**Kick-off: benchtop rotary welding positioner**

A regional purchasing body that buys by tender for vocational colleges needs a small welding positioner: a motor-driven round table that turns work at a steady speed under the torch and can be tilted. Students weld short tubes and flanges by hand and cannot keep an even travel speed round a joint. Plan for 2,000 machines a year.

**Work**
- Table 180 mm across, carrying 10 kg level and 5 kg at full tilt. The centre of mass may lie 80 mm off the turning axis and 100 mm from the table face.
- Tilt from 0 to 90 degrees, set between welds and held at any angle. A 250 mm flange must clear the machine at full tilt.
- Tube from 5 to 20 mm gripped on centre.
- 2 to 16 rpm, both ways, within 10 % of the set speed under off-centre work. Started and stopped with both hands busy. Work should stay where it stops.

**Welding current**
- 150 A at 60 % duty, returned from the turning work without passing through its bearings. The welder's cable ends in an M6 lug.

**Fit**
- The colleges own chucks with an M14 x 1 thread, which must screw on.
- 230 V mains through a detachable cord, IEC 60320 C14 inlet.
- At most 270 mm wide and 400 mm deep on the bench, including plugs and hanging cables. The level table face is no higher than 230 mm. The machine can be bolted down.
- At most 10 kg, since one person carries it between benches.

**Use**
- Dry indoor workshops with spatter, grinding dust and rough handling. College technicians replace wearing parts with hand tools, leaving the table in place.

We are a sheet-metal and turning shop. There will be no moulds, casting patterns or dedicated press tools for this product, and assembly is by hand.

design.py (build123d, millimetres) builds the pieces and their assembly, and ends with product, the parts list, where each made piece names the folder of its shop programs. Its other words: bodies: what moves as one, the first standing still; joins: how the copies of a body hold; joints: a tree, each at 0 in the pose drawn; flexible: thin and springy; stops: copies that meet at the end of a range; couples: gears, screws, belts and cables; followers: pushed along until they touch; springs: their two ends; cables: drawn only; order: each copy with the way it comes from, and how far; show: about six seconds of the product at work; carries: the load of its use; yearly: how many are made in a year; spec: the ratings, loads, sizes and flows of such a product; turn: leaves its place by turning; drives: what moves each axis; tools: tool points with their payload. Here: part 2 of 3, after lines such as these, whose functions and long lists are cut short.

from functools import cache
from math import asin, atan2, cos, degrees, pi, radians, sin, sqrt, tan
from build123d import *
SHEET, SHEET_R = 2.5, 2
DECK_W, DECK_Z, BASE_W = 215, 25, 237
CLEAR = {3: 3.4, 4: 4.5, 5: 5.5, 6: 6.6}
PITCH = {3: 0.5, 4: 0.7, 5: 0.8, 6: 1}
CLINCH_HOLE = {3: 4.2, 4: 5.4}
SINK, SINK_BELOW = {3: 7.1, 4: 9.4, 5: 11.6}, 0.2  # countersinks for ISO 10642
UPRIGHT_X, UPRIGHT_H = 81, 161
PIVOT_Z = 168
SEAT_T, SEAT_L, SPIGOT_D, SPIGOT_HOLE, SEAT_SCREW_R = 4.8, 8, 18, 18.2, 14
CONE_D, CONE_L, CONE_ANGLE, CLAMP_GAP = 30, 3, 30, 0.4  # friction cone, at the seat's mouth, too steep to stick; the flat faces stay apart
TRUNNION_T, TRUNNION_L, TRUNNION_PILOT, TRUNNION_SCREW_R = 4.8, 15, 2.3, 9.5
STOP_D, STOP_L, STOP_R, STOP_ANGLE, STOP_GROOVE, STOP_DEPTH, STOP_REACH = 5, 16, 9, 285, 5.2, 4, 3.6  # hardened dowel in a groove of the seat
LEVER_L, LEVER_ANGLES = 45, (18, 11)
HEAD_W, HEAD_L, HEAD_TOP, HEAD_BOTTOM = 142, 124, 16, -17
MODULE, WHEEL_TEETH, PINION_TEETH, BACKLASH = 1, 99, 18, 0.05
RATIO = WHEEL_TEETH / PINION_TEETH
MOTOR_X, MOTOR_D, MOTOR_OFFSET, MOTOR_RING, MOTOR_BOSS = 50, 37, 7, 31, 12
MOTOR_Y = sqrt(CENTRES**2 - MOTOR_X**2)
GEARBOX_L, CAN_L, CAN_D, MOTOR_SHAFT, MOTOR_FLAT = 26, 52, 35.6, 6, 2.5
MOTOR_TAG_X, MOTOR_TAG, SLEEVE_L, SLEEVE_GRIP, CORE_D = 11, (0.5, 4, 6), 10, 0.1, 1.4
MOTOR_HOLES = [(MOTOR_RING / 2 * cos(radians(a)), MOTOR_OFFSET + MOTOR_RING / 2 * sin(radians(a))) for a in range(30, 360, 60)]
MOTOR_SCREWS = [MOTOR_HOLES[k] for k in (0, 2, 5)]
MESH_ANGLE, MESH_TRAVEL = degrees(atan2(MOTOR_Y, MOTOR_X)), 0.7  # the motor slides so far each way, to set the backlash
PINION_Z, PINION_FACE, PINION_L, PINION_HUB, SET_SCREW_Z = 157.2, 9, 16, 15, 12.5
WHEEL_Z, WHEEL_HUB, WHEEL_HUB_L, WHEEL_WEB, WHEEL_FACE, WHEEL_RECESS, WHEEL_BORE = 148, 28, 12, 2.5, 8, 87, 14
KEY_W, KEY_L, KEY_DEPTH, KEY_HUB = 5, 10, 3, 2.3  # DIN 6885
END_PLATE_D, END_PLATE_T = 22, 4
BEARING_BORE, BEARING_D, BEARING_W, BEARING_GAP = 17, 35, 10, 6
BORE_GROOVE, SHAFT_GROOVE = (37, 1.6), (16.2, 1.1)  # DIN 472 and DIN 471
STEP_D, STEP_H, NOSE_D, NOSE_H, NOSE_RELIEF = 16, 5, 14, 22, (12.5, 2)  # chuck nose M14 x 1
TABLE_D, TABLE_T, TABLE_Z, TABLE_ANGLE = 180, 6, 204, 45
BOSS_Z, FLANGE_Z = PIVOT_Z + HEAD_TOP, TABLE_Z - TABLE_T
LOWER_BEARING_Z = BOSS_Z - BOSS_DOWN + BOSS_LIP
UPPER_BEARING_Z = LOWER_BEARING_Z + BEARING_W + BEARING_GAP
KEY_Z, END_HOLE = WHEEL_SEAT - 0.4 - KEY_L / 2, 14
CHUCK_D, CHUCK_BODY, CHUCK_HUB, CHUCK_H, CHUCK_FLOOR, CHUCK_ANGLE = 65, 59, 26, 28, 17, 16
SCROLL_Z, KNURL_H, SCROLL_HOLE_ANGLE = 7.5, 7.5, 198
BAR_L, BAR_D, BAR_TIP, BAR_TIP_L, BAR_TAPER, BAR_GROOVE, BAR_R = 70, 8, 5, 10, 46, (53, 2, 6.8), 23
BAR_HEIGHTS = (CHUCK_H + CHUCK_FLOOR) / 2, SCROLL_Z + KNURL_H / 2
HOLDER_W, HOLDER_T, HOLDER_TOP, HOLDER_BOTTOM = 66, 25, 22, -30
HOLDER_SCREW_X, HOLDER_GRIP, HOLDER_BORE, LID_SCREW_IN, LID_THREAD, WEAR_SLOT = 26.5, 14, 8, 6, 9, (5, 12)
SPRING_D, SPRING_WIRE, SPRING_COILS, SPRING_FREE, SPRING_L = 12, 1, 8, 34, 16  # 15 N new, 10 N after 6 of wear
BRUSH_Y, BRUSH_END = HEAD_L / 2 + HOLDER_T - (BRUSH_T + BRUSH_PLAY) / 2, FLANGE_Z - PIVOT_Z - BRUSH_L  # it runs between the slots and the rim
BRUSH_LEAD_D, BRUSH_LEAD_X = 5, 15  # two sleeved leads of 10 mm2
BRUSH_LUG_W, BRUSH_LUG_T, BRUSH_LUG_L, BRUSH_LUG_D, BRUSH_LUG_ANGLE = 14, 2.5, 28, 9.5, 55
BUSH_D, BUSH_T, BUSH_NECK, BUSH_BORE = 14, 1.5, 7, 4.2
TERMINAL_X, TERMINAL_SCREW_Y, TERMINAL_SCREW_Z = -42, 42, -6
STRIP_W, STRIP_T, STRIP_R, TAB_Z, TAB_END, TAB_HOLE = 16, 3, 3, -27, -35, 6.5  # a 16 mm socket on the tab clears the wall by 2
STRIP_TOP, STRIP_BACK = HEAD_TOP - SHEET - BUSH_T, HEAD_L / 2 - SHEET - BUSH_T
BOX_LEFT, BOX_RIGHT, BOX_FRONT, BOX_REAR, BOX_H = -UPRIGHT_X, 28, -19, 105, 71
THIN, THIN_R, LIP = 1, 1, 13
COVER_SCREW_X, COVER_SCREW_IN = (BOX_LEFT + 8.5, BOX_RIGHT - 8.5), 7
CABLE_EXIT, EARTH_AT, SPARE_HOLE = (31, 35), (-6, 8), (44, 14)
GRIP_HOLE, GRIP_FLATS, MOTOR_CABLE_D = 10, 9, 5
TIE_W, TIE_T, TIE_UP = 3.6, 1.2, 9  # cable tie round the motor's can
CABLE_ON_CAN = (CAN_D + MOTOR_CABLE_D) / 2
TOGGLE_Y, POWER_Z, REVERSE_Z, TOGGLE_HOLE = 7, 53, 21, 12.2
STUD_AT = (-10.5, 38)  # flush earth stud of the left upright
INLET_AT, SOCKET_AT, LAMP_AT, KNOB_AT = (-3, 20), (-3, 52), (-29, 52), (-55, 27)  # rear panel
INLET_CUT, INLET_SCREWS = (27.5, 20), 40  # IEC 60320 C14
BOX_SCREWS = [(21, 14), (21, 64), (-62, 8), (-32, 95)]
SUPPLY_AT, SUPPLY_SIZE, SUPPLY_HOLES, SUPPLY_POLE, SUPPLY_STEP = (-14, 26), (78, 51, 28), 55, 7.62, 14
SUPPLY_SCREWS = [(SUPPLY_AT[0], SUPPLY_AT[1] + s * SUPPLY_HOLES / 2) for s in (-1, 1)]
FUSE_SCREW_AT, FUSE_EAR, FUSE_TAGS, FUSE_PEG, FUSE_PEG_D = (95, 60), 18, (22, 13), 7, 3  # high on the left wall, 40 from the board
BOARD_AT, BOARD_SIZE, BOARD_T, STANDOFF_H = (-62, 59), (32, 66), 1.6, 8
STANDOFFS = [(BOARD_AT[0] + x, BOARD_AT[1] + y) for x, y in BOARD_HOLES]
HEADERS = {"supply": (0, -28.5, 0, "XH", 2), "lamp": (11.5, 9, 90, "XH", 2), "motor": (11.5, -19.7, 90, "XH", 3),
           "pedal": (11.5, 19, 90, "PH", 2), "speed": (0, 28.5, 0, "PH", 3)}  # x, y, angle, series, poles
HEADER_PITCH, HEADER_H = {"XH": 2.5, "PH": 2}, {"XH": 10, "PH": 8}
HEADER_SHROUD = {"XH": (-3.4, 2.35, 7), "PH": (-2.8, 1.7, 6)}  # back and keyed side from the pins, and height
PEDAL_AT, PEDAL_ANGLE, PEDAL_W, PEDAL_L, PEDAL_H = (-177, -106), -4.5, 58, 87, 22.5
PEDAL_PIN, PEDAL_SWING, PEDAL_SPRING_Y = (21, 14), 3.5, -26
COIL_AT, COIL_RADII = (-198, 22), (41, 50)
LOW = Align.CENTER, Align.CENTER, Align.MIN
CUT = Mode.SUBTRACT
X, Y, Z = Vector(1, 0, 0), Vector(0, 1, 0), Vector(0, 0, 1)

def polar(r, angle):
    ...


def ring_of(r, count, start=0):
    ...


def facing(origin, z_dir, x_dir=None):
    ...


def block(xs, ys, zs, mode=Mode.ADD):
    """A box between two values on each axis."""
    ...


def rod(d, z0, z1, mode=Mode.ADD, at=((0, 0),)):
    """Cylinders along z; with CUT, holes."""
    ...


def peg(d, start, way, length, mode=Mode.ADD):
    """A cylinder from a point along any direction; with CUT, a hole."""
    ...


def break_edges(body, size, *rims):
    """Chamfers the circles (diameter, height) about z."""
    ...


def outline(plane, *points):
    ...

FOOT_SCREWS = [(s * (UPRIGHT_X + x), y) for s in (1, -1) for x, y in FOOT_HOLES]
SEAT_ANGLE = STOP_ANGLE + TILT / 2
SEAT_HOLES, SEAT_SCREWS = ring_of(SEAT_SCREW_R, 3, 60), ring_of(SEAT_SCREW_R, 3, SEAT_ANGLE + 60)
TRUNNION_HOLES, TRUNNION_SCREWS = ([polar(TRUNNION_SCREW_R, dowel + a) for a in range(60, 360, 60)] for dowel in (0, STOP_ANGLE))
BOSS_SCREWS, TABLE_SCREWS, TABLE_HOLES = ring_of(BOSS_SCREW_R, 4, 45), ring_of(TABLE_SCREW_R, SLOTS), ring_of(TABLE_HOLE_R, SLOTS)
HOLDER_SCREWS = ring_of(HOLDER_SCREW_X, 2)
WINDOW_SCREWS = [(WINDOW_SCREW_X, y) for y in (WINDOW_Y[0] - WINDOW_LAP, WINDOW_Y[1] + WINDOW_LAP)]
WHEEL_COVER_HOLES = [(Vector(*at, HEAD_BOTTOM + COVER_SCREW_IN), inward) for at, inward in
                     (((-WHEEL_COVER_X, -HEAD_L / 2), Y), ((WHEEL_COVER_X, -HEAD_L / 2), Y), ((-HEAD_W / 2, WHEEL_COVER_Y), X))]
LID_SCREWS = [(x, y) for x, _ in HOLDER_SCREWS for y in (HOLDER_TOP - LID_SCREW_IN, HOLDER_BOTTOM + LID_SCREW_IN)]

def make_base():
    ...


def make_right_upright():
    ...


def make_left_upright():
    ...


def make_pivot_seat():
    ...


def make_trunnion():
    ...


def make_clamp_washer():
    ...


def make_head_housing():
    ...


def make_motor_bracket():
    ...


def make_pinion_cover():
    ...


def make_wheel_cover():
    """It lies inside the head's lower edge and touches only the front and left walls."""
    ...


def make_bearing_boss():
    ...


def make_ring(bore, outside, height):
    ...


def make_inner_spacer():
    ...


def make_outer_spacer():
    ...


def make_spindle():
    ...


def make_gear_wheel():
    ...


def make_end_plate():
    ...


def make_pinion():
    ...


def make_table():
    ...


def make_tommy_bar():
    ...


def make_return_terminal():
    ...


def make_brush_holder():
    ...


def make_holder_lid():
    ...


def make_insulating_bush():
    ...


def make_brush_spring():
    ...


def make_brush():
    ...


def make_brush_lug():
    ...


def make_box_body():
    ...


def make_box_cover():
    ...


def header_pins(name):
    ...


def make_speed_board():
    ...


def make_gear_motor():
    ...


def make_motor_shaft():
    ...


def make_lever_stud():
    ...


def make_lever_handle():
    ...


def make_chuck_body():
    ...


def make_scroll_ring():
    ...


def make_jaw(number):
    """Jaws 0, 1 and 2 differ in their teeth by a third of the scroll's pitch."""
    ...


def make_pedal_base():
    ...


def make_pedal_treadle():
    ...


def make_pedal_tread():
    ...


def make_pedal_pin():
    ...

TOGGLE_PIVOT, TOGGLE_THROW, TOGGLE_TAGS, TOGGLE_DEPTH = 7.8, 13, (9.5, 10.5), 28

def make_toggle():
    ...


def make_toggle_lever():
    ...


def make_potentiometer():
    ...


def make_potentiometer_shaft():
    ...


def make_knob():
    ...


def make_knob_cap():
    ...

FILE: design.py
def make_lamp():
    with BuildPart() as lamp:
        rod(14, 0, 5)
        rod(10, -18, 0)
        break_edges(lamp, 0.5, (14, 5), (10, -18))
        rod(11, 2, 5, CUT)
        with GridLocations(4, 0, 2, 1):
            block((-0.25, 0.25), (-1.4, 1.4), (-22, -18))
    return lamp.part


def make_lamp_lens():
    with BuildPart() as lens:
        rod(11, 2, 10)
        fillet(lens.edges().group_by(Axis.Z)[-1], 1.5)
    return lens.part


INLET_PINS = [(-7, -2), (7, -2), (0, 2)]  # live, neutral, earth of IEC 60320 C14: from outside, with earth on top, live is on the left


def coupler_face(play):
    x, y = 12.3 - play, 8.3 - play
    return outline(Plane.XY.offset(3), (-x, -y), (x, -y), (x, y - 5), (x - 5, y), (5 - x, y), (-x, y - 5))


def make_mains_inlet():
    with BuildPart() as inlet:
        with BuildSketch() as flange:
            Polygon((-14, -12), (14, -12), (28, 0), (14, 12), (-14, 12), (-28, 0), align=None)
            fillet(flange.vertices(), 5)
        extrude(amount=3)
        with BuildSketch():
            RectangleRounded(INLET_CUT[0] - 0.4, INLET_CUT[1] - 0.4, 2.3)
        extrude(amount=-16)
        extrude(coupler_face(0), 16.5, dir=-Z, mode=CUT)
        with Locations(*INLET_PINS):
            block((-1, 1), (-2, 2), (-14, 1.5))
            block((-0.4, 0.4), (-2.4, 2.4), (-24, -16))
        with Locations((-INLET_SCREWS / 2, 0, 3), (INLET_SCREWS / 2, 0, 3)):
            CounterSinkHole(CLEAR[3] / 2, 3.36, counter_sink_angle=90)
    return inlet.part


def make_cord_connector():
    with BuildPart() as connector:
        extrude(coupler_face(0.15), 16, dir=-Z)
        for z, width, height in ((3, 27, 19), (18, 26, 18), (26, 13, 13)):
            with BuildSketch(Plane.XY.offset(z)):
                RectangleRounded(width, height, 4)
        loft(ruled=True)
        rod(CORD_D + 2, 26, 40)
        for k in range(4):  # ribs of the bend relief
            rod(13 - 0.8 * k, 27.5 + 3.5 * k, 29.5 + 3.5 * k)
        with Locations(*INLET_PINS):
            block((-1.05, 1.05), (-2.05, 2.05), (-14, 2), CUT)
    return connector.part


CORD_D, PLUG_D, PLUG_NOSE, PLUG_DEEP, PLUG_FLOOR, PLUG_BODY, PLUG_SLEEVE, PLUG_CORD = 6.8, 39.5, 36.8, 17.5, 15.2, 38, 24, 122  # CEE 7/7


def make_mains_plug():
    with BuildPart() as plug:
        with BuildSketch():
            Circle(PLUG_NOSE / 2)
            with GridLocations(PLUG_NOSE, 0, 2, 1):  # for the socket's guide ribs
                Rectangle(5, 5.4, mode=CUT)
            with GridLocations(0, 2 * PLUG_FLOOR + 10, 1, 2):  # for its earth clips
                Rectangle(9, 10, mode=CUT)
        extrude(amount=PLUG_DEEP)
        rod(5.2, 0, 16, CUT, [(0, 10)])
        rod(PLUG_D, PLUG_DEEP, PLUG_DEEP + 4)
        with BuildSketch(Plane.XY.offset(PLUG_DEEP + 4)):
            Circle(PLUG_D / 2)
        with BuildSketch(Plane.XY.offset(PLUG_BODY)):
            RectangleRounded(22, 15, 6)
        loft()
        rod(CORD_D + 2, PLUG_BODY, PLUG_BODY + PLUG_SLEEVE)
        for k in range(5):  # ribs of the bend relief
            rod(CORD_D + 6 - 0.6 * k, *(PLUG_BODY + (k + share) * PLUG_SLEEVE / 5 for share in (0.2, 0.8)))
        rod(CORD_D, PLUG_BODY, PLUG_CORD)
    return plug.part


def make_plug_contacts():
    with BuildPart() as contacts:
        rod(4.8, -19, 0, at=ring_of(9.5, 2))
        fillet(contacts.edges().group_by(Axis.Z)[0], 1.7)
        with PolarLocations(0, 2):
            block((-2.5, 2.5), (PLUG_FLOOR, PLUG_FLOOR + 0.8), (1, PLUG_DEEP))
    return contacts.part


SOCKET_PINS = ring_of(3.8, 2)


def make_pedal_socket():
    with BuildPart() as socket:
        rod(16, -7.5, 11.5)
        rod(19, -2.5, 0)
        rod(13.2, 1, 11.5, CUT)
        rod(2, -12, 9.5, at=SOCKET_PINS)
    return socket.part


def make_pedal_plug():
    with BuildPart() as plug:
        with BuildSketch(Plane.XY.offset(4.5)):  # screwed ring
            Circle(9.5)
            with PolarLocations(9.5, 24):
                Rectangle(0.7, 0.8, mode=CUT)
        extrude(amount=10.5)
        rod(16, 4.5, 11.5, CUT)
        revolve(outline(Plane.XZ, (0, 1.2), (6.45, 1.2), (6.45, 15), (8, 15), (8, 29), (5.5, 32), (5.5, 40), (0, 40)), Axis.Z)
        block((-8.5, 8.5), (-2.5, 2.5), (34, 39))  # cable clamp and its screws
        for x in (-6.5, 6.5):
            peg(3.6, (x, 0, 36.5), Y, 4)
        rod(2.06, 1.2, 10, CUT, SOCKET_PINS)
    return plug.part


SUPPLY_EDGE, SUPPLY_ROW = SUPPLY_SIZE[0] / 2 - SUPPLY_STEP, 3 + (5 * SUPPLY_POLE - SUPPLY_SIZE[1]) / 2
SUPPLY_TERMINALS = [(SUPPLY_EDGE + SUPPLY_STEP / 2, SUPPLY_ROW + (k - 2) * SUPPLY_POLE) for k in range(5)]  # L, N, earth, minus, plus
TERMINAL_D, TERMINAL_Z = 5.3, 15


def make_power_supply():
    length, width, height = SUPPLY_SIZE
    with BuildPart() as supply:
        Box(length, width, height, align=LOW)
        block((SUPPLY_EDGE, length), (-width, width), (1.5, height), CUT)
        with Locations((SUPPLY_EDGE + SUPPLY_STEP / 2 - 1, SUPPLY_ROW)):
            Box(SUPPLY_STEP - 2, 5 * SUPPLY_POLE + 1.5, TERMINAL_Z, align=LOW)
            with GridLocations(0, SUPPLY_POLE, 1, 6):
                Box(SUPPLY_STEP - 2, 1.5, height - 5, align=LOW)
        rod(TERMINAL_D, TERMINAL_Z, TERMINAL_Z + 2.5, at=SUPPLY_TERMINALS)
        peg(5, (SUPPLY_EDGE, width / 2 - 5, height / 2), X, 4)  # trimmer
        with Locations((-SUPPLY_STEP / 2, 0, height)):
            with GridLocations(8, 8, 6, 4):  # vents
                Cylinder(2.5, 2, mode=CUT)
        rod(3, 0, 2, CUT, ring_of(SUPPLY_HOLES / 2, 2))
    return supply.part


def make_terminal_cover():
    end, top, half = SUPPLY_SIZE[0] / 2, SUPPLY_SIZE[2] - 0.5, (5 * SUPPLY_POLE + 1.5) / 2
    with BuildPart() as cover:
        with Locations((0, SUPPLY_ROW)):
            block((SUPPLY_EDGE, end), (-half, half), (top - 1.2, top))
            block((end - 1.2, end), (-half, half), (top - 7, top))
    return cover.part


def make_fuse_holder():
    with BuildPart() as holder:
        block((-13, 13), (-5.5, 5.5), (0, 7))
        block((-9.5, 9.5), (-5, 5), (7, 16))  # cover over the fuse
        fillet(holder.edges().filter_by(Axis.X).group_by(Axis.Z)[-1], 3)
        with GridLocations(FUSE_TAGS[0], 0, 2, 1):
            block((-0.4, 0.4), (-2.4, 2.4), (7, FUSE_TAGS[1]))
        block((-FUSE_EAR - 4, -13), (-4, 4), (0, 6))
        rod(3, 0, 6, CUT, [(-FUSE_EAR, 0)])
        rod(FUSE_PEG_D, -0.9, 0, at=[(FUSE_PEG, 0)])  # keeps it from turning
    return holder.part


@cache
def make_board_plug(series, poles):
    """A keyed header with its plug in."""
    half, wall = (poles + 1) * HEADER_PITCH[series] / 2, 0.8
    back, keyed, top = HEADER_SHROUD[series]
    with BuildPart() as plug:
        block((-half, half), (back, keyed), (0, top))
        block((wall - half, half - wall), (back + wall, keyed - wall), (top, HEADER_H[series]))
        block((-0.6, 0.6), (keyed - wall, keyed), (3, top), CUT)
    return plug.part


def make_cord_grip():
    head, neck, tail = 5.6, 2.1, 8.4
    with BuildPart() as grip:
        rod(GRIP_HOLE - 0.2, -neck, 0)
        with Locations((0, 0, -tail)):
            Cone(GRIP_HOLE / 2 - 0.9, GRIP_HOLE / 2 + 0.5, tail - neck, align=LOW)
        Box(20, GRIP_FLATS - 0.2, 20, mode=Mode.INTERSECT)
        with BuildSketch():
            Circle(6.5)
            Rectangle(13, 11.4, mode=Mode.INTERSECT)
        extrude(amount=head)
        fillet(grip.edges().group_by(Axis.Z)[-1], 0.8)
        rod(MOTOR_CABLE_D, -tail, head, CUT)
        block((-6, 6), (-0.15, 0.15), (-tail, 0), CUT)  # between its halves
    return grip.part


def round_can_and_cable(grow):
    can, cable = CAN_D / 2 + grow, MOTOR_CABLE_D / 2 + grow
    angle = degrees(asin((can - cable) / CABLE_ON_CAN))
    (x0, y0), (x1, y1) = polar(can, angle), polar(cable, angle)
    with BuildSketch(mode=Mode.PRIVATE) as bundle:
        with BuildLine():
            big = ThreePointArc((-x0, y0), (0, -can), (x0, y0))
            small = ThreePointArc((x1, CABLE_ON_CAN + y1), (0, CABLE_ON_CAN + cable), (-x1, CABLE_ON_CAN + y1))
            Line(big @ 1, small @ 0)
            Line(small @ 1, big @ 0)
        make_face()
    return bundle.sketch


def make_cable_tie():
    with BuildPart() as tie:
        extrude(round_can_and_cable(TIE_T), TIE_W / 2, both=True)
        with PolarLocations(CAN_D / 2 + 2.2, 1, 25):
            Box(4.8, 6.4, 6.2)
        extrude(round_can_and_cable(0), TIE_W, both=True, mode=CUT)
    return tie.part


def make_tag_sleeve():
    thickness, width, length = MOTOR_TAG
    with BuildPart() as sleeve:
        with BuildSketch():
            SlotOverall(width + 1, thickness + 1.5, rotation=90)
        extrude(amount=length + 0.5)
        rod(CORE_D + 1, 0, SLEEVE_L)
        Box(thickness - SLEEVE_GRIP, width - SLEEVE_GRIP, length, align=LOW, mode=CUT)
        rod(CORE_D, length / 2, SLEEVE_L, CUT)
    return sleeve.part


def make_earth_lug():
    with BuildPart() as lug:
        rod(8, 0, 0.75)
        block((0, 8), (-1.4, 1.4), (0, 0.75))
        peg(3.4, (7, 0, 1.75), X, 8)
        rod(4.3, 0, 0.75, CUT)
    return lug.part


# ---- Standard parts

def hexagon(across, z0, z1, mode=Mode.ADD):
    with BuildSketch(Plane.XY.offset(z0), mode=Mode.PRIVATE) as section:
        RegularPolygon(across / 2, 6, major_radius=False)
    extrude(section.sketch, z1 - z0, mode=mode)


@cache
def make_cap_screw(d, length):
    head, key = {3: (5.5, 2.5), 4: (7, 3), 5: (8.5, 4), 6: (10, 5)}[d]
    with BuildPart() as screw:
        rod(d, -length, 0)
        rod(head, 0, d)
        break_edges(screw, d / 10, (d, -length), (head, d))
        hexagon(key, 0.45 * d, d, CUT)
    return screw.part


@cache
def make_pan_screw(d, length):
    head, height = {3: (5.6, 2.4), 4: (8, 3.1)}[d]
    with BuildPart() as screw:
        rod(d, -length, 0)
        rod(head, 0, height)
        fillet(screw.edges().group_by(Axis.Z)[-1], 0.55 * height)
        with PolarLocations(0, 2, angular_range=180):
            block((-d / 2, d / 2), (-d / 8, d / 8), (0.45 * height, height), CUT)
    return screw.part


@cache
def make_sunk_screw(d, length):
    with BuildPart() as screw:
        revolve(outline(Plane.XZ, (0, -length), (d / 2, -length), (d / 2, -0.62 * d), (1.12 * d, 0), (0, 0)), Axis.Z)
        hexagon((d + 1) / 2, -0.44 * d, 0, CUT)
    return screw.part


def make_set_screw():
    with BuildPart() as screw:
        rod(4, -5, 0)
        break_edges(screw, 0.5, (4, -5))
        hexagon(2, -2, 0, CUT)
    return screw.part


@cache
def make_nut(d, across, height):
    with BuildPart() as nut:
        hexagon(across, 0, height)
        rod(d, 0, height, CUT)
    return nut.part


@cache
def make_flange_nut():
    with BuildPart() as nut:
        hexagon(10, 0, 6)
        rod(14.2, 0, 1.1)
        rod(6, 0, 6, CUT)
    return nut.part


def make_return_bolt():
    with BuildPart() as bolt:
        rod(6, -20, 0)
        hexagon(10, 0, 4)
        break_edges(bolt, 0.6, (6, -20))
    return bolt.part


@cache
def make_lock_nut():
    with BuildPart() as nut:
        hexagon(5.5, 0, 2.4)
        with Locations((0, 0, 2.4)):
            Cone(2.6, 2.2, 1.6, align=LOW)
        rod(3, 0, 4, CUT)
    return nut.part


@cache
def make_clinch_nut(d, outside, height):
    with BuildPart() as nut:
        rod(outside, 0, height)
        rod(CLINCH_HOLE[d], -0.9, 0)
        rod(d, -0.9, height, CUT)
    return nut.part


@cache
def make_toothed_washer(bore, outside, thickness):
    with BuildPart() as washer:
        with BuildSketch():
            Circle(outside / 2)
            Circle(bore / 2, mode=CUT)
            with PolarLocations(outside / 2, 12):
                Rectangle((outside - bore) / 2, outside / 8, mode=CUT)
        extrude(amount=thickness)
    return washer.part


def make_lock_washer(d):
    return make_ring(d + 0.1, {3: 5.6, 4: 7.6}[d], LOCK_T[d])


def make_stud():
    with BuildPart() as stud:
        rod(4, 0, 10)
        break_edges(stud, 0.4, (4, 10))
    return stud.part


def make_dowel():
    with BuildPart() as dowel:
        rod(STOP_D, 0, STOP_L)
        chamfer(dowel.edges().filter_by(GeomType.CIRCLE), 0.3)
    return dowel.part


def make_key():
    with BuildPart() as key:
        with BuildSketch():
            SlotOverall(KEY_L, KEY_W)
        extrude(amount=KEY_W)
    return key.part


def make_circlip(bore, outside, thickness, lug_r):
    with BuildPart() as clip:
        with BuildSketch():
            Circle(outside / 2)
            Circle(bore / 2, mode=CUT)
            Polygon((0, 0), polar(outside, -10), polar(outside, 10), align=None, mode=CUT)
            with Locations(polar(lug_r, -20), polar(lug_r, 20)):
                Circle(1.8)
                Circle(0.8, mode=CUT)
        extrude(amount=thickness)
    return clip.part


# ---- Places

SIDES = 1, -1  # right, left
ON_DECK, ON_PIVOT = Pos(0, 0, DECK_Z), Pos(0, 0, PIVOT_Z)
WHEEL_COVER_SCREWS = [ON_PIVOT * facing(at, -inward) for at, inward in WHEEL_COVER_HOLES]
TURNED = Rot(0, 0, TABLE_ANGLE)
CHUCK = Pos(0, 0, TABLE_Z) * Rot(0, 0, CHUCK_ANGLE)
BAR_ANGLES = CHUCK_ANGLE - 60, CHUCK_ANGLE + SCROLL_HOLE_ANGLE
MOTOR_Z = PIVOT_Z + HEAD_BOTTOM
ON_BRACKET = [Pos(MOTOR_X + x, MOTOR_Y + y, MOTOR_Z + SHEET) for x, y in MOTOR_SCREWS]
TOOTH_ANGLE = 360 / PINION_TEETH
PINION_ANGLE = (MESH_ANGLE + TOOTH_ANGLE / 2 - RATIO * (TABLE_ANGLE - MESH_ANGLE)) % TOOTH_ANGLE
PINION = Pos(MOTOR_X, MOTOR_Y) * Rot(0, 0, PINION_ANGLE)
PEDAL = Pos(*PEDAL_AT) * Rot(0, 0, PEDAL_ANGLE)
SEAT_X = HEAD_W / 2 + TRUNNION_T + CLAMP_GAP
WASHER_T, WAVE_T, SMALL_WASHER_T, INSULATOR_T, TOOTHED_T, NUT_T, LUG_T = 1.6, 0.5, 0.5, 0.8, 0.5, 3.2, 0.75
LOCK_T, COVER_WASHER_T = {3: 1, 4: 0.9}, 0.4
LEVER_X = SEAT_X + SEAT_L + SHEET + WASHER_T + WAVE_T
BOARD_Z = DECK_Z + STANDOFF_H
FLOOR_Z = DECK_Z + THIN
SUPPLY = Pos(*SUPPLY_AT, FLOOR_Z) * Rot(0, 0, 90)
TOGGLES = [facing((BOX_LEFT + THIN + TOOTHED_T, TOGGLE_Y, DECK_Z + z), -X, way) for z, way in ((POWER_Z, Z), (REVERSE_Z, Y))]


def on_pivot(side, x, angle=0, at=(0, 0)):
    """Looking outward along the tilt axis; the angle counts from the rear, upward."""
    return facing((side * x, at[0], PIVOT_Z + at[1]), X * side, (0, *polar(1, angle)))


def on_panel(at, out=0):
    """Looking out of the rear panel, with y up."""
    return facing((at[0], BOX_REAR + out, DECK_Z + at[1]), Y, -X)


def on_board(x, y, angle=0):
    return Pos(BOARD_AT[0] + x, BOARD_AT[1] + y, BOARD_Z + BOARD_T) * Rot(0, 0, angle)


def header_places(series, poles):
    return [on_board(*header[:3]) for header in HEADERS.values() if header[3:] == (series, poles)]


def on_earth_screw(depth, way=-X):
    return facing((BOX_RIGHT - depth, EARTH_AT[0], DECK_Z + EARTH_AT[1]), way, Z)


def on_earth_stud(depth):
    return facing((BOX_LEFT + depth, STUD_AT[0], DECK_Z + STUD_AT[1]), X, Z)


def on_tab(y, way):
    return facing((TERMINAL_X, y, PIVOT_Z + TAB_Z), way, X)


def spot(place, *point):
    return (place * Pos(*point)).position


POT = on_panel(KNOB_AT, -THIN) * Rot(0, 0, 180)
KNOB = on_panel(KNOB_AT, 1)
MAINS_PLUG = facing((-150, 235, PLUG_D / 2), X, Y)
LUG_DEPTH = THIN + TOOTHED_T + NUT_T + LUG_T
LUGS = [on_earth_screw(LUG_DEPTH, X), on_earth_screw(LUG_DEPTH), on_earth_stud(THIN + TOOTHED_T)]
CAN_END = Vector(MOTOR_X, MOTOR_Y + MOTOR_OFFSET, MOTOR_Z - GEARBOX_L - CAN_L)
FUSE = facing((BOX_LEFT + THIN, FUSE_SCREW_AT[0] - FUSE_EAR, DECK_Z + FUSE_SCREW_AT[1]), X, -Y)
HOLDER = facing((0, HEAD_L / 2, PIVOT_Z), Y, -X)
BRUSH_AT = Vector(0, BRUSH_Y, PIVOT_Z + BRUSH_END)
BRUSH_LUG = on_tab(STRIP_BACK - STRIP_T, -Y) * Rot(0, 0, -BRUSH_LUG_ANGLE)
TERMINAL_SCREWS = [facing((TERMINAL_X, HEAD_L / 2, PIVOT_Z + TERMINAL_SCREW_Z), Y, X), Pos(TERMINAL_X, TERMINAL_SCREW_Y, BOSS_Z)]
TERMINAL_GRIP = SHEET + BUSH_T + STRIP_T
COVER_SCREWS = [facing((x, BOX_FRONT, DECK_Z + COVER_SCREW_IN), -Y) for x in COVER_SCREW_X] + [Pos(x, BOX_REAR - COVER_SCREW_IN, DECK_Z + BOX_H) for x in COVER_SCREW_X]
OVER = Rot(180, 0, 0)

if __name__ == "__main__":
    seat, trunnion, bush, bar = make_pivot_seat(), make_trunnion(), make_insulating_bush(), make_tommy_bar()
    stud, handle, toggle, toggle_lever = make_lever_stud(), make_lever_handle(), make_toggle(), make_toggle_lever()
    assembly = Compound(children=[
        Location() * make_base(),  # Base-1
        *[Pos(x, y, DECK_Z - SHEET) * OVER * make_flange_nut() for x, y in FOOT_SCREWS],  # Deck nut
        Pos(UPRIGHT_X, 0, DECK_Z) * make_right_upright(),  # Right upright-1
        Pos(-UPRIGHT_X, 0, DECK_Z) * make_left_upright(),  # Left upright-1
        *[Pos(x, y, DECK_Z + SHEET) * make_ring(6.4, 12, WASHER_T) for x, y in FOOT_SCREWS],  # Foot washer
        *[Pos(x, y, DECK_Z + SHEET + WASHER_T) * make_cap_screw(6, 16) for x, y in FOOT_SCREWS],  # Foot screw
        *[on_pivot(s, SEAT_X, SEAT_ANGLE) * seat for s in SIDES],  # Pivot seat
        *[on_pivot(s, UPRIGHT_X + SHEET, at=p) * make_lock_washer(4) for s in SIDES for p in SEAT_SCREWS],  # Lock washer
        *[on_pivot(s, UPRIGHT_X + SHEET + LOCK_T[4], at=p) * make_cap_screw(4, 8) for s in SIDES for p in SEAT_SCREWS],  # Seat screw
        ON_PIVOT * make_head_housing(),  # Head housing-1
        Pos(MOTOR_X, MOTOR_Y, MOTOR_Z) * make_motor_bracket(),  # Motor bracket-1
        *[on_pivot(s, HEAD_W / 2, STOP_ANGLE) * trunnion for s in SIDES],  # Trunnion
        *[on_pivot(s, SEAT_X + STOP_REACH - STOP_L, at=polar(STOP_R, STOP_ANGLE)) * make_dowel() for s in SIDES],  # Stop dowel
        *[on_pivot(s, HEAD_W / 2 + TRUNNION_T - SINK_BELOW, at=p) * make_sunk_screw(3, 8) for s in SIDES for p in TRUNNION_SCREWS],  # Trunnion screw
        *[on_pivot(s, SEAT_X + SEAT_L, STOP_ANGLE) * make_clamp_washer() for s in SIDES],  # Clamp washer
        *[on_pivot(s, SEAT_X + SEAT_L + SHEET) * make_ring(6.4, 12, WASHER_T) for s in SIDES],  # Lever washer
        *[on_pivot(s, LEVER_X - WAVE_T) * make_ring(6.4, 12, WAVE_T) for s in SIDES],  # Wave washer
        *[on_pivot(s, LEVER_X, 270 - a) * stud for s, a in zip(SIDES, LEVER_ANGLES)],  # Lever stud
        *[on_pivot(s, LEVER_X, 270 - a) * handle for s, a in zip(SIDES, LEVER_ANGLES)],  # Clamp lever
        Pos(0, 0, BOSS_Z) * make_bearing_boss(),  # Bearing boss-1
        *[Pos(x, y, BOSS_Z - SHEET) * OVER * make_lock_washer(3) for x, y in BOSS_SCREWS],  # Boss washer
        *[Pos(x, y, BOSS_Z - SHEET - LOCK_T[3]) * OVER * make_cap_screw(3, 8) for x, y in BOSS_SCREWS],  # Boss screw
        *[Pos(0, 0, z) * make_ring(23, BEARING_D, BEARING_W) for z in (LOWER_BEARING_Z, UPPER_BEARING_Z)],  # Bearing outer ring
        *[Pos(0, 0, z) * make_ring(BEARING_BORE, 22.8, BEARING_W) for z in (LOWER_BEARING_Z, UPPER_BEARING_Z)],  # Bearing inner ring
        Pos(0, 0, LOWER_BEARING_Z + BEARING_W) * make_outer_spacer(),  # Outer spacer-1
        Pos(0, 0, LOWER_BEARING_Z + BEARING_W) * make_inner_spacer(),  # Inner spacer-1
        Pos(0, 0, UPPER_BEARING_Z + BEARING_W) * make_circlip(31, BORE_GROOVE[0], 1.5, 15),  # Bore circlip-1
        Pos(0, 0, FLANGE_Z) * TURNED * make_spindle(),  # Spindle-1
        Pos(0, 0, LOWER_BEARING_Z - 1) * make_circlip(SHAFT_GROOVE[0], 20.4, 1, 10),  # Shaft circlip-1
        TURNED * facing((WHEEL_BORE / 2 - KEY_DEPTH, 0, FLANGE_Z + KEY_Z), X, Z) * make_key(),  # Key-1
        Pos(0, 0, WHEEL_Z) * TURNED * make_gear_wheel(),  # Gear wheel-1
        Pos(0, 0, WHEEL_Z) * OVER * make_end_plate(),  # End plate-1
        Pos(0, 0, WHEEL_Z - END_PLATE_T + SINK_BELOW) * OVER * make_sunk_screw(5, 12),  # Wheel screw-1
        Pos(MOTOR_X, MOTOR_Y, MOTOR_Z) * make_gear_motor(),  # Gear motor-1
        Pos(0, 0, MOTOR_Z) * PINION * make_motor_shaft(),  # Motor shaft-1
        *[place * make_ring(3.2, 7, SMALL_WASHER_T) for place in ON_BRACKET],  # Motor washer
        *[place * Pos(0, 0, SMALL_WASHER_T) * make_lock_washer(3) for place in ON_BRACKET],  # Motor lock washer
        *[place * Pos(0, 0, SMALL_WASHER_T + LOCK_T[3]) * make_pan_screw(3, 8) for place in ON_BRACKET],  # Motor screw
        Pos(0, 0, PINION_Z) * PINION * make_pinion(),  # Pinion-1
        PINION * facing((MOTOR_FLAT + 5, 0, PINION_Z + SET_SCREW_Z), X) * make_set_screw(),  # Set screw-1
        Pos(0, 0, BOSS_Z) * make_pinion_cover(),  # Pinion cover-1
        *[Pos(x, y, BOSS_Z + THIN) * make_pan_screw(3, 4) for x, y in WINDOW_SCREWS],  # Pinion cover screw
        Pos(0, 0, MOTOR_Z) * make_wheel_cover(),  # Wheel cover-1
        *[place * Pos(0, 0, -SHEET - THIN) * OVER * make_clinch_nut(3, 6.3, 1.5) for place in WHEEL_COVER_SCREWS],  # Wheel cover nut
        *[place * make_pan_screw(3, 6) for place in WHEEL_COVER_SCREWS],  # Wheel cover screw
        Pos(TERMINAL_X, 0, PIVOT_Z) * make_return_terminal(),  # Return terminal-1
        *[place * Pos(0, 0, -SHEET) * bush for place in TERMINAL_SCREWS],  # Insulating bush
        *[place * make_ring(4.3, 12, INSULATOR_T) for place in TERMINAL_SCREWS],  # Insulating washer
        *[place * Pos(0, 0, INSULATOR_T) * make_pan_screw(4, 12) for place in TERMINAL_SCREWS],  # Terminal screw
        *[place * Pos(0, 0, -TERMINAL_GRIP) * OVER * make_lock_washer(4) for place in TERMINAL_SCREWS],  # Terminal washer
        *[place * Pos(0, 0, -TERMINAL_GRIP - LOCK_T[4]) * OVER * make_nut(4, 7, NUT_T) for place in TERMINAL_SCREWS],  # Terminal nut
        HOLDER * make_brush_holder(),  # Brush holder-1
        *[HOLDER * Pos(x, y, -SHEET) * OVER * make_clinch_nut(4, 7.9, 2) for x, y in HOLDER_SCREWS],  # Holder nut
        *[HOLDER * Pos(x, y, HOLDER_GRIP) * make_cap_screw(4, 20) for x, y in HOLDER_SCREWS],  # Holder screw
        HOLDER * Pos(0, 0, HOLDER_T) * make_holder_lid(),  # Holder lid-1
        *[HOLDER * Pos(x, y, HOLDER_T + THIN) * make_pan_screw(3, 8) for x, y in LID_SCREWS],  # Lid screw
        Pos(BRUSH_AT - Z * SPRING_L) * make_brush_spring(),  # Brush spring-1
        Pos(BRUSH_AT) * make_brush(),  # Brush-1
        BRUSH_LUG * make_brush_lug(),  # Brush lug-1
        BRUSH_LUG * Pos(0, 0, BRUSH_LUG_T) * make_return_bolt(),  # Return bolt-1
        on_tab(STRIP_BACK, Y) * make_flange_nut(),  # Return nut-1
        Pos(0, 0, TABLE_Z) * TURNED * make_table(),  # Table-1
        *[TURNED * Pos(x, y, TABLE_Z - SINK_BELOW) * make_sunk_screw(4, 10) for x, y in TABLE_SCREWS],  # Table screw
        CHUCK * make_chuck_body(),  # Chuck body-1
        CHUCK * make_scroll_ring(),  # Scroll ring-1
        CHUCK * Pos(0, 0, SCROLL_Z - 1.25) * make_circlip(CHUCK_HUB - 1.2, 31, 1.2, 15),  # Scroll retainer-1
        CHUCK * make_jaw(0),  # First jaw-1
        CHUCK * Rot(0, 0, 120) * make_jaw(1),  # Second jaw-1
        CHUCK * Rot(0, 0, 240) * make_jaw(2),  # Third jaw-1
        *[facing((*polar(BAR_R, a), TABLE_Z + z), polar(1, a)) * bar for a, z in zip(BAR_ANGLES, BAR_HEIGHTS)],  # Tommy bar
        ON_DECK * make_box_body(),  # Box body-1
        ON_DECK * make_box_cover(),  # Box cover-1
        *[place * Pos(0, 0, -2 * THIN) * OVER * make_clinch_nut(3, 6.3, 1.5) for place in COVER_SCREWS],  # Cover nut
        *[place * make_toothed_washer(3.2, 6, COVER_WASHER_T) for place in COVER_SCREWS],  # Cover washer
        *[place * Pos(0, 0, COVER_WASHER_T) * make_pan_screw(3, 6) for place in COVER_SCREWS],  # Cover screw
        *[Pos(x, y, FLOOR_Z) * make_clinch_nut(4, 7.9, 2) for x, y in BOX_SCREWS],  # Box nut
        *[Pos(x, y, DECK_Z - SHEET) * OVER * make_toothed_washer(4.3, 8, TOOTHED_T) for x, y in BOX_SCREWS],  # Box washer
        *[Pos(x, y, DECK_Z - SHEET - TOOTHED_T) * OVER * make_pan_screw(4, 8) for x, y in BOX_SCREWS],  # Box screw
        SUPPLY * make_power_supply(),  # Power supply-1
        SUPPLY * make_terminal_cover(),  # Terminal cover-1
        *[Pos(x, y, DECK_Z) * OVER * make_ring(3.2, 7, SMALL_WASHER_T) for x, y in SUPPLY_SCREWS],  # Supply washer
        *[Pos(x, y, DECK_Z - SMALL_WASHER_T) * OVER * make_lock_washer(3) for x, y in SUPPLY_SCREWS],  # Supply lock washer
        *[Pos(x, y, DECK_Z - SMALL_WASHER_T - LOCK_T[3]) * OVER * make_pan_screw(3, 4) for x, y in SUPPLY_SCREWS],  # Supply screw
        FUSE * make_fuse_holder(),  # Fuse holder-1
        FUSE * Pos(-FUSE_EAR, 0, -THIN) * OVER * make_lock_washer(3),  # Fuse washer-1
        FUSE * Pos(-FUSE_EAR, 0, -THIN - LOCK_T[3]) * OVER * make_pan_screw(3, 8),  # Fuse screw-1
        *[Pos(x, y, DECK_Z) * make_ring(3, CLINCH_HOLE[3], STANDOFF_H) for x, y in STANDOFFS],  # Standoff
        Pos(*BOARD_AT, BOARD_Z) * make_speed_board(),  # Speed board-1
        *[Pos(x, y, BOARD_Z + BOARD_T) * make_pan_screw(3, 6) for x, y in STANDOFFS],  # Board screw
        *[place * make_board_plug("XH", 2) for place in header_places("XH", 2)],  # Two pole connector
        *[place * make_board_plug("XH", 3) for place in header_places("XH", 3)],  # Three pole connector
        *[place * make_board_plug("PH", 2) for place in header_places("PH", 2)],  # Two pole signal connector
        *[place * make_board_plug("PH", 3) for place in header_places("PH", 3)],  # Three pole signal connector
        *[place * toggle for place in TOGGLES],  # Toggle switch
        *[place * Pos(0, 0, TOGGLE_PIVOT) * Rot(0, -TOGGLE_THROW, 0) * toggle_lever for place in TOGGLES],  # Toggle lever
        *[place * Pos(0, 0, z) * make_toothed_washer(12.2, 17, TOOTHED_T) for z in (0, TOOTHED_T + THIN + SHEET) for place in TOGGLES],  # Toothed washer
        *[place * Pos(0, 0, THIN + SHEET + 2 * TOOTHED_T) * make_nut(12, 14, 2) for place in TOGGLES],  # Toggle nut
        POT * make_potentiometer(),  # Potentiometer-1
        on_panel(KNOB_AT, -THIN) * make_potentiometer_shaft(),  # Potentiometer shaft-1
        on_panel(KNOB_AT) * make_nut(7, 10, 2),  # Potentiometer nut-1
        KNOB * make_knob(),  # Speed knob-1
        KNOB * make_knob_cap(),  # Knob cap-1
        on_panel(LAMP_AT) * make_lamp(),  # Lamp-1
        on_panel(LAMP_AT) * make_lamp_lens(),  # Lamp lens-1
        on_panel(LAMP_AT, -THIN - 2) * make_nut(10, 12, 2),  # Lamp nut-1
        on_panel(INLET_AT) * make_mains_inlet(),  # Mains inlet-1
        *[on_panel(INLET_AT, 3) * Pos(s * INLET_SCREWS / 2, 0) * make_sunk_screw(3, 10) for s in SIDES],  # Inlet screw
        *[on_panel(INLET_AT, -THIN) * Pos(s * INLET_SCREWS / 2, 0) * OVER * make_lock_nut() for s in SIDES],  # Inlet nut
        on_panel(INLET_AT) * make_cord_connector(),  # Cord connector-1
        MAINS_PLUG * make_mains_plug(),  # Mains plug-1
        MAINS_PLUG * make_plug_contacts(),  # Plug contacts-1
        on_panel(SOCKET_AT, -THIN) * make_pedal_socket(),  # Pedal socket-1
        on_panel(SOCKET_AT) * make_nut(16, 19, 2.5),  # Socket nut-1
        on_panel(SOCKET_AT, -THIN) * make_pedal_plug(),  # Pedal plug-1
        facing((BOX_RIGHT, CABLE_EXIT[0], DECK_Z + CABLE_EXIT[1]), X, Y) * make_cord_grip(),  # Cord grip-1
        Pos(CAN_END + Z * TIE_UP) * make_cable_tie(),  # Cable tie-1
        *[Pos(CAN_END + X * s * MOTOR_TAG_X) * OVER * make_tag_sleeve() for s in SIDES],  # Tag sleeve
        on_earth_screw(0, X) * make_pan_screw(4, 12),  # Earth screw-1
        on_earth_stud(-SHEET) * make_stud(),  # Earth stud-1
        *[on(THIN) * make_toothed_washer(4.3, 8, TOOTHED_T) for on in (on_earth_screw, on_earth_stud)],  # Earth washer
        *[place * Pos(0, 0, LUG_T) * make_lock_washer(4) for place in LUGS[1:]],  # Earth lock washer
        on_earth_screw(THIN + TOOTHED_T) * make_nut(4, 7, NUT_T),  # Earth nut-1
        *[place * Pos(0, 0, LUG_T + LOCK_T[4]) * make_nut(4, 7, NUT_T) for place in LUGS[1:]],  # Lug nut
        *[place * make_earth_lug() for place in LUGS],  # Earth lug
        PEDAL * make_pedal_base(),  # Pedal base-1
        PEDAL * make_pedal_treadle(),  # Pedal treadle-1
        PEDAL * make_pedal_tread(),  # Pedal tread-1
        PEDAL * facing((0, *PEDAL_PIN), X) * make_pedal_pin(),  # Pedal pin-1
        PEDAL * Pos(0, PEDAL_SPRING_Y, 4.5) * make_ring(8, 10, PEDAL_H - 5.7),  # Pedal spring-1
    ])


# ---- Wiring

def lead(d, colour, *corners, body="frame", bend=3.2):
    """A cable along straight runs between the corners, each rounded to so many diameters."""
    points = [Vector(c) for c in corners]
    ways = [(b - a).normalized() for a, b in zip(points, points[1:])]
    through = [(points[0], ways[0])]
    for corner, before, after in zip(points[1:], ways, ways[1:]):
        back = bend * d * tan(radians(before.get_angle(after)) / 2)
        through += [(corner - before * back, before), (corner + after * back, after)]
    through.append((points[-1], ways[-1]))
    return {"d": d, "finish": f"{colour} rubber", "through": [[body, list(p), list(way)] for p, way in through]}


def level(point, z):
    return Vector(point.X, point.Y, z)


def into(terminal, z):
    """Down from height z behind a terminal of the supply, and in under its cover."""
    behind = terminal + Y * 7.5
    return level(behind, z), behind, terminal

def drop(d, colour, start, way, end):
    """Out of a tag, across and down to the terminal."""
    return lead(d, colour, start, start + way, level(end, start.Z + way.Z), end)


def box_wiring():
    mains, power, signal = 1.8, CORE_D, 1.1
    live, neutral, earth = (spot(on_panel(INLET_AT), x, y + 2.4, -22) for x, y in INLET_PINS)
    fuse_out, fuse_in = (spot(FUSE, s * FUSE_TAGS[0] / 2, 0, FUSE_TAGS[1]) for s in SIDES)
    supply = [spot(SUPPLY, x + TERMINAL_D / 2, y, TERMINAL_Z + 1.3) for x, y in SUPPLY_TERMINALS]
    pins = {name: [spot(on_board(x, y), 0, 0, HEADER_H[series]) for x, y in header_pins(name)] for name, (*_, series, _) in HEADERS.items()}
    switch, reverse = ({(i, j): spot(place, i * TOGGLE_TAGS[0], j * TOGGLE_TAGS[1] / 2, -TOGGLE_DEPTH) for i in (-1, 0, 1) for j in SIDES} for place in TOGGLES)
    lugs = [spot(place, 15, 0, 1.75) for place in LUGS]
    feed, common = switch[-1, 1].Z, switch[0, 1].Z  # with its lever up, the power toggle joins the lower tags to the middle ones
    return [
        lead(mains, "brown", live, level(live, fuse_in.Z + 4) + X * 6, fuse_in + Vector(20, 0, 4), fuse_in + X * 8, fuse_in),
        lead(mains, "brown", fuse_out, fuse_out + X * 8, (-42, 45, feed), (-42, switch[-1, 1].Y, feed), switch[-1, 1]),
        lead(mains, "blue", neutral, level(neutral, feed), (-38, 76, feed), (-38, switch[-1, -1].Y, feed), switch[-1, -1]),
        lead(mains, "brown", switch[0, 1], switch[0, 1] + X * 12, *into(supply[0], common)),
        lead(mains, "blue", switch[0, -1], switch[0, -1] + X * 12, *into(supply[1], feed)),
        lead(mains, "green", earth, level(earth, 60), (lugs[0].X, 70, 60), (lugs[0].X, 45, 70), level(lugs[0], 70), lugs[0]),
        lead(mains, "green", lugs[1], level(lugs[1], 70), (lugs[1].X, 42, 70), (lugs[1].X, 74, supply[2].Z), (supply[2].X, 74, supply[2].Z), supply[2]),
        lead(mains, "green", lugs[2], level(lugs[2], 85), (lugs[1].X, lugs[2].Y, 85), lugs[1]),
        *[lead(power, colour, pin, level(pin, 63), *into(supply[k], 63)) for k, pin, colour in zip((4, 3), pins["supply"], ("red", "black"))],
        lead(power, "red", reverse[1, -1], reverse[1, -1] + X * 6, (-46, 27, 55), level(pins["motor"][0], 55), pins["motor"][0]),
        lead(power, "black", reverse[1, 1], reverse[1, 1] + X * 7.5, (-44.5, 24, 58), level(pins["motor"][2], 58), pins["motor"][2]),
        *[lead(power, colour, reverse[1, j], reverse[1, j] + X * out, reverse[-1, -j] + X * out, reverse[-1, -j]) for j, out, colour in ((-1, 4.8, "red"), (1, 6.4, "black"))],
        lead(power, "red", reverse[0, -1], reverse[0, -1] + X * 6, (-46, 7, 62), (-20, MOTOR_CABLE_END.Y, 61), MOTOR_CABLE_END),
        lead(power, "black", reverse[0, 1], reverse[0, 1] + X * 8.5, (-43, 11, 61), (-24, MOTOR_CABLE_END.Y + 2, 60), MOTOR_CABLE_END),
        *[drop(signal, "yellow", spot(POT, 5 * (k - 1), -16.5, -3.8), Y * -3, pins["speed"][k]) for k in range(3)],
        *[drop(signal, "white", spot(on_panel(SOCKET_AT, -THIN), x, y, -12), Z * 2.5 - Y * (15 + 3 * k), pins["pedal"][1 - k]) for k, (x, y) in enumerate(SOCKET_PINS)],
        *[drop(signal, colour, spot(on_panel(LAMP_AT), 4 * k - 2, 0, -22), Y * (3 * k - 15), pins["lamp"][k]) for k, colour in enumerate(("red", "black"))],
    ]


MOTOR_CABLE_END = Vector(4, CABLE_EXIT[0], DECK_Z + CABLE_EXIT[1])


def motor_wiring():
    """The loop behind the right upright is the slack for the tilt: 310 long, where 90 degrees take 250. Past the tie, the cores run slack to their tags."""
    jacket = CAN_END + Vector(0, CABLE_ON_CAN, TIE_UP + 6)
    cable = lead(MOTOR_CABLE_D, "black", MOTOR_CABLE_END, MOTOR_CABLE_END + X * 41, (73, 106, 45), (80, 183, 53), (43, 171, 48), level(jacket, 48), jacket)
    for point in cable["through"][-3:]:
        point[0] = "head"
    cores = []
    for s, colour in zip(SIDES, ("red", "black")):
        tag, turn, under = CAN_END + X * s * MOTOR_TAG_X, jacket + Vector(s * MOTOR_TAG_X, 0, 5), CAN_END.Z - SLEEVE_L - 10
        cores.append(lead(CORE_D, colour, jacket, level(jacket, turn.Z), turn, level(turn, under), level(tag, under), tag - Z * MOTOR_TAG[2], body="head"))
    return [cable, *cores]


def brush_leads():
    """Both hang in a loop under the holder, which lets the brush rise, and are crimped into one lug."""
    leads = []
    for s in SIDES:
        start = BRUSH_AT + X * s * BRUSH_LEAD_X
        corner, end = (spot(BRUSH_LUG, BRUSH_LUG_L + out, s * aside, BRUSH_LUG_D / 2) for out, aside in ((16, BRUSH_LEAD_D / 2), (0, 1)))
        leads.append(lead(BRUSH_LEAD_D, "black", start, level(start, corner.Z), corner, end, body="head", bend=3))
        leads[-1]["through"][0][0] = "brush"
    return leads


def floor_cables():
    """The pedal's lead lies in a coil of four turns with a tie round it."""
    d, centre, (rx, ry) = 4.5, Vector(*COIL_AT), COIL_RADII
    plug = spot(on_panel(SOCKET_AT, -THIN), 0, 0, 40)
    cable = lead(d, "black", spot(PEDAL, 0, 14, 10), spot(PEDAL, 0, PEDAL_L / 2 + 4, 10))
    turns = [(2.5, 2.3), (-2.5, 2.3), (-2.5, 7), (2.5, 7), (2.5, 11.7)]  # offset from the mean radius, and height
    for k in range(33):
        angle, (a, b) = 45 * k - 10, (turns[min(k // 8 + i, 4)] for i in (0, 1))
        share = min(max((k % 8 - 2) / 4, 0), 1)
        spread = 1 + 1.6 * sin(radians(22.5 * (k % 8 - 1))) ** 2
        r, z, (c, s) = spread * (a[0] + share * (b[0] - a[0])), a[1] + share * (b[1] - a[1]), polar(1, angle)
        cable["through"].append(["frame", list(centre + Vector((rx + r) * c, (ry + r) * s, z)), list(Vector(-rx * s, ry * c).normalized())])
    cable["through"] += lead(d, "black", (-155, 75, 6), (-150, 150, 2.3), (-80, 190, 2.3), (plug.X - 25, 185, plug.Z - 10), plug + Y * 22, plug)["through"]
    out = Vector(*polar(1, 35))
    knot = centre + Vector(rx * out.X, ry * out.Y, 6.2)
    tie = [["frame", list(knot + out * 6.5 * c + Z * 5.4 * s), list(Z * c - out * s)] for c, s in [*ring_of(1, 8), (1, 0)]]
    cord, end = spot(on_panel(INLET_AT), 0, 0, 40), spot(MAINS_PLUG, 0, 0, PLUG_CORD)
    return [cable, {"d": 1.6, "finish": "white plastic", "through": tie}, lead(CORD_D, "black", cord, cord + Y * 25, end + X * 25, end)]


# ---- Product

BLUE, BLACK, ZINC = "#2492e2 paint", "blackened steel", "zinc steel"
MOTOR = "gear motor 37 mm GM37-555, 24 V DC 20 W, 88 rpm, 0.75 N m"
LEVER = "ratchet handle with M6 stud 16 long, cranked arm 45, black"
LEVER_CHUCK = "three-jaw lever scroll chuck 65 mm, M14 x 1"
TOGGLE = "short-bat toggle switch, two-pole changeover, 12 mm bush, 10 A 250 V"
POTENTIOMETER = "rotary potentiometer 16 mm, 10k linear, D shaft, M7"
CONTROL_KNOB = "fluted pointer knob with metal cap, 27 across, 6 mm D bore"
LAMP = "panel indicator lamp 10 mm, LED, 24 V DC, white"
FOOT_SWITCH = "sheet steel pedal switch, momentary, 10 A 250 V, 58 x 87"
SUPPLY_UNIT = "enclosed power supply 24 V 25 W, 1.1 A, 78 x 51 x 28"
MAINS_CORD = "European mains plug CEE 7/7, 10 A, 1.5 m cord 3 x 0.75 mm2"


def made(name, material, finish, *threads):
    return {name: {"folder": name.lower().replace(" ", "_"), "material": material, "finish": finish} | ({"threads": [t for group in threads for t in group]} if threads else {})}


def unit(name, material, finish, grams, threads=None):
    return {"bought": name, "material": material, "finish": finish, "grams": grams} | ({"threads": threads} if threads else {})


def thread(d, z0, z1, at=((0, 0),), pitch=None, male=False):
    return [{"male": male, "d": d, "pitch": pitch or PITCH[d], "from": [x, y, z0], "to": [x, y, z1]} for x, y in at]


def copies(name, *numbers):
    return [f"{name}-{k}" for k in (numbers if len(numbers) > 1 else range(1, numbers[0] + 1))]


def put(way, travel, *names):
    return {"put": list(names), "from": list(way), "travel": travel}


def joint(name, kind, on, at, axis, span=None, **more):
    return {"name": name, "type": kind, "on": on, "moves": more.pop("moves", name), "at": list(at), "axis": list(axis)} | ({"range": list(span)} if span else {}) | more


JAWS = {"first jaw": "First jaw-1", "second jaw": "Second jaw-1", "third jaw": "Third jaw-1"}
CLAMPS = "right clamp", "left clamp"
BOARD_PLUGS = [*copies("Two pole connector", 2), "Three pole connector-1", "Two pole signal connector-1", "Three pole signal connector-1"]

product = {
    "name": "Rotary welding positioner, 10 kg",
    "yearly": 2000,
    "pieces": {
        **made("Base", "mild steel S235", BLUE),
        **made("Right upright", "mild steel S235", BLUE),
        **made("Left upright", "mild steel S235", BLUE),
        **made("Head housing", "mild steel S235", BLUE),
        **made("Motor bracket", "mild steel S235", BLUE),
        **made("Box body", "steel DC01", BLUE),
        **made("Box cover", "steel DC01", BLUE),
        **made("Pinion cover", "steel DC01", BLUE),
        **made("Wheel cover", "steel DC01", BLUE),
        **made("Pivot seat", "steel C45", BLACK),
        **made("Trunnion", "steel C45", BLACK),
        **made("Clamp washer", "mild steel S235", ZINC),
        **made("Bearing boss", "steel C45", BLACK),
        **made("Inner spacer", "mild steel S235", "steel"),
        **made("Outer spacer", "mild steel S235", "steel"),
        **made("Spindle", "steel C45", BLACK, thread(NOSE_D, STEP_H + NOSE_RELIEF[1], NOSE_H, pitch=1, male=True)),
        **made("Gear wheel", "steel C45", "steel"),
        **made("End plate", "steel C45", BLACK),
        **made("Pinion", "steel C45", "steel"),
        **made("Table", "mild steel S235", BLACK),
        **made("Tommy bar", "alloy steel 42CrMo4", BLACK),
        **made("Return terminal", "copper", "tin"),
        **made("Brush holder", "phenolic laminate", "brown plastic"),
        **made("Holder lid", "steel DC01", ZINC),
        **made("Insulating bush", "phenolic laminate", "brown plastic"),
        **made("Brush spring", "stainless steel 304", "stainless steel"),
        **made("Speed board", "FR4", "green plastic"),
        "Gear motor": unit(MOTOR, "steel", ZINC, 310, thread(3, 0, -5, MOTOR_HOLES)),
        "Motor shaft": unit(MOTOR, "steel", "steel", 7),
        "Lever stud": unit(LEVER, "mild steel", BLACK, 9, thread(6, 0, -16, male=True)),
        "Clamp lever": unit(LEVER, "zinc die casting", "black paint", 28),
        "Chuck body": unit(LEVER_CHUCK, "steel", "bright steel", 220, thread(NOSE_D, 0, CHUCK_FLOOR + 1, pitch=1)),
        "Scroll ring": unit(LEVER_CHUCK, "steel", BLACK, 165),
        "Scroll retainer": unit(LEVER_CHUCK, "spring steel", BLACK, 2),
        **{copy[:-2]: unit(LEVER_CHUCK, "hardened steel", "steel", 22) for copy in JAWS.values()},
        "Brush": unit("copper-graphite slip ring brush 12.5 x 40 x 40, 125 A continuous, two sleeved leads of 10 mm2", "copper graphite", "copper", 125),
        "Brush lug": unit("tubular crimp lug 25 mm2, M6", "copper, tinned", "tin", 9),
        "Bearing outer ring": {"bought": "BEARING 6003"},
        "Bearing inner ring": {"bought": "BEARING 6003"},
        "Bore circlip": unit("bore circlip DIN 472 35 x 1.5, groove 37 x 1.6", "spring steel", BLACK, 3.3) | {"flexible": True},
        "Shaft circlip": unit("shaft circlip DIN 471 17 x 1, groove 16.2 x 1.1", "spring steel", BLACK, 0.8) | {"flexible": True},
        "Key": unit("parallel key DIN6885 A 5 x 5 x 10, steel C45", "steel C45", "bright steel", 1.8),
        "Stop dowel": unit("hardened dowel pin 5 m6 x 16, steel, ISO 8734", "hardened steel, 60 HRC", "ground steel", 2.47),
        "Power supply": unit(SUPPLY_UNIT, "aluminium", "aluminium", 170, thread(3, 0, 2, ring_of(SUPPLY_HOLES / 2, 2))),  # a screw may enter it by 2 at most
        "Terminal cover": unit(SUPPLY_UNIT, "pc", "clear", 1),
        "Fuse holder": unit("covered chassis fuse holder 5 x 20 with fuse T 1 A 250 V", "pa6", "black plastic", 5, thread(3, 0, 6, [(-FUSE_EAR, 0)])),
        "Two pole connector": unit("JST XH connector, header and plug, 2 poles, 3 A", "pa6", "white plastic", 0.5),
        "Three pole connector": unit("JST XH connector, header and plug, 3 poles, 3 A", "pa6", "white plastic", 0.7),
        "Two pole signal connector": unit("JST PH connector, header and plug, 2 poles, 2 A", "pa6", "white plastic", 0.3),
        "Three pole signal connector": unit("JST PH connector, header and plug, 3 poles, 2 A", "pa6", "white plastic", 0.4),
        "Toggle switch": unit(TOGGLE, "thermoset plastic", "nickel", 24, thread(12, 0.5, 12, pitch=1, male=True)),
        "Toggle lever": unit(TOGGLE, "brass", "chrome", 5),
        "Toggle nut": unit("thin panel nut M12x1, hexagon 14, 2 thick, brass", "brass", "nickel", 1, thread(12, 0, 2, pitch=1)),
        "Potentiometer": unit(POTENTIOMETER, "zinc steel", ZINC, 6.5, thread(7, 1, 7, pitch=0.75, male=True)),
        "Potentiometer shaft": unit(POTENTIOMETER, "aluminium", "aluminium", 1.3),
        "Potentiometer nut": unit("thin panel nut M7x0.75, hexagon 10, 2 thick, brass", "brass", "nickel", 0.8, thread(7, 0, 2, pitch=0.75)),
        "Speed knob": unit(CONTROL_KNOB, "abs", "black plastic", 4),
        "Knob cap": unit(CONTROL_KNOB, "aluminium", "aluminium", 0.3),
        "Lamp": unit(LAMP, "pc", "black plastic", 3, thread(10, 0, -16, pitch=0.75, male=True)),
        "Lamp lens": unit(LAMP, "pc", "white plastic", 0.5),
        "Lamp nut": unit("thin panel nut M10x0.75, hexagon 12, 2 thick, brass", "brass", "nickel", 0.8, thread(10, 0, 2, pitch=0.75)),
        "Mains inlet": unit("IEC appliance inlet C14, 10 A, screwed, 4.8 mm tabs", "pa6", "black plastic", 12),
        "Cord connector": unit("IEC C13 connector moulded on the mains cord, 10 A 250 V", "pvc", "black plastic", 25),
        "Mains plug": unit(MAINS_CORD, "pvc", "black plastic", 133),
        "Plug contacts": unit(MAINS_CORD, "brass", "nickel", 7),
        "Pedal socket": unit("GX aviation connector, 16 mm panel socket, 2 pins, 125 V, 7 A", "zinc alloy", "nickel", 12, thread(16, 0, 11.5, pitch=1, male=True)),
        "Socket nut": unit("thin panel nut M16x1, hexagon 19, 2.5 thick, brass", "brass", "nickel", 2, thread(16, 0, 2.5, pitch=1)),
        "Pedal plug": unit("GX aviation plug GX16-2, 2 contacts, 200 V, 7 A", "zinc alloy", "nickel", 23, thread(16, 4.5, 11.5, pitch=1)),
        "Cord grip": unit("strain relief bushing, hole 10 x 9, round cord 5", "pa6", "black plastic", 0.95),
        "Cable tie": unit("cable tie 3.6 x 200, heat-stabilised nylon, 180 N", "pa66", "natural white nylon", 0.96) | {"flexible": True},
        "Tag sleeve": unit("heat-shrink sleeve 4.8 mm, 3 to 1, 10 long", "polyolefin", "black plastic", 0.06),
        "Earth lug": unit("crimp ring terminal M4, 0.5-1.5 mm2", "copper, tinned", "tin", 0.6),
        "Pedal base": unit(FOOT_SWITCH, "steel", "black paint", 90),
        "Pedal treadle": unit(FOOT_SWITCH, "steel", "black paint", 75),
        "Pedal tread": unit(FOOT_SWITCH, "rubber", "#686868 plastic", 3),
        "Pedal pin": unit(FOOT_SWITCH, "steel", ZINC, 3.7),
        "Pedal spring": unit(FOOT_SWITCH, "spring steel", "steel", 1),
        **dict.fromkeys(("Deck nut", "Return nut"), unit("serrated flange nut M6, class 8, zinc plated, DIN 6923", "steel, class 8", ZINC, 3.8, thread(6, 0, 6))),
        "Holder nut": {"bought": "CLINCH M4"},
        "Box nut": {"bought": "CLINCH M4"},
        "Cover nut": {"bought": "CLINCH M3"},
        "Wheel cover nut": {"bought": "CLINCH M3"},
        "Standoff": {"bought": "STANDOFF M3x8"},
        "Earth stud": {"bought": "STUD M4x10"},
        "Foot washer": {"bought": "ISO7089 M6"},
        "Lever washer": {"bought": "ISO7089 M6"},
        "Wave washer": {"bought": "DIN137 M6"},
        **dict.fromkeys(("Motor washer", "Supply washer"), {"bought": "ISO7089 M3"}),
        **dict.fromkeys(("Boss washer", "Motor lock washer", "Supply lock washer", "Fuse washer"), unit("lock washer M3, DIN 7980, 3.1 x 5.6 x 1", "steel", ZINC, 0.1)),
        **dict.fromkeys(("Lock washer", "Trunnion washer", "Terminal washer", "Earth lock washer"), unit("lock washer M4, DIN 127 B, 4.1 x 7.6 x 0.9", "steel", ZINC, 0.2)),
        **dict.fromkeys(("Box washer", "Earth washer"), unit("toothed earthing washer M4, DIN 6797 A, 4.3 x 8 x 0.5", "spring steel", ZINC, 0.1)),
        "Cover washer": unit("toothed earthing washer M3, DIN 6797 A, 3.2 x 6 x 0.4", "spring steel", ZINC, 0.05),
        "Toothed washer": unit("toothed earthing washer for a 12 mm bush, 12.2 x 17 x 0.5", "spring steel", ZINC, 0.4),
        "Insulating washer": unit("glass-epoxy insulating washer 4.3 x 12 x 0.8", "FR4", "#d8d8b8 plastic", 0.15),
        "Foot screw": {"bought": "ISO4762 M6x16", "finish": BLACK},
        "Seat screw": {"bought": "ISO4762 M4x8", "finish": ZINC},
        "Boss screw": {"bought": "ISO4762 M3x8"},
        "Wheel screw": {"bought": "ISO10642 M5x12"},
        "Trunnion screw": {"bought": "ISO10642 M3x8"},
        "Holder screw": {"bought": "ISO4762 M4x20", "finish": ZINC},
        "Lid screw": {"bought": "ISO7045 M3x8", "finish": ZINC},
        "Return bolt": {"bought": "ISO4017 M6x20", "finish": ZINC},
        "Table screw": {"bought": "ISO10642 M4x10", "finish": BLACK},
        "Inlet screw": {"bought": "ISO10642 M3x10", "finish": ZINC},
        "Set screw": {"bought": "ISO4026 M4x5"},
        "Motor screw": {"bought": "ISO7045 M3x8"},
        "Cover screw": {"bought": "ISO7045 M3x6", "finish": ZINC},
        "Wheel cover screw": {"bought": "ISO7045 M3x6", "finish": ZINC},
        "Pinion cover screw": {"bought": "ISO7045 M3x4", "finish": ZINC},
        "Board screw": {"bought": "ISO7045 M3x6"},
        "Supply screw": {"bought": "ISO7045 M3x4"},
        "Fuse screw": {"bought": "ISO7045 M3x8"},
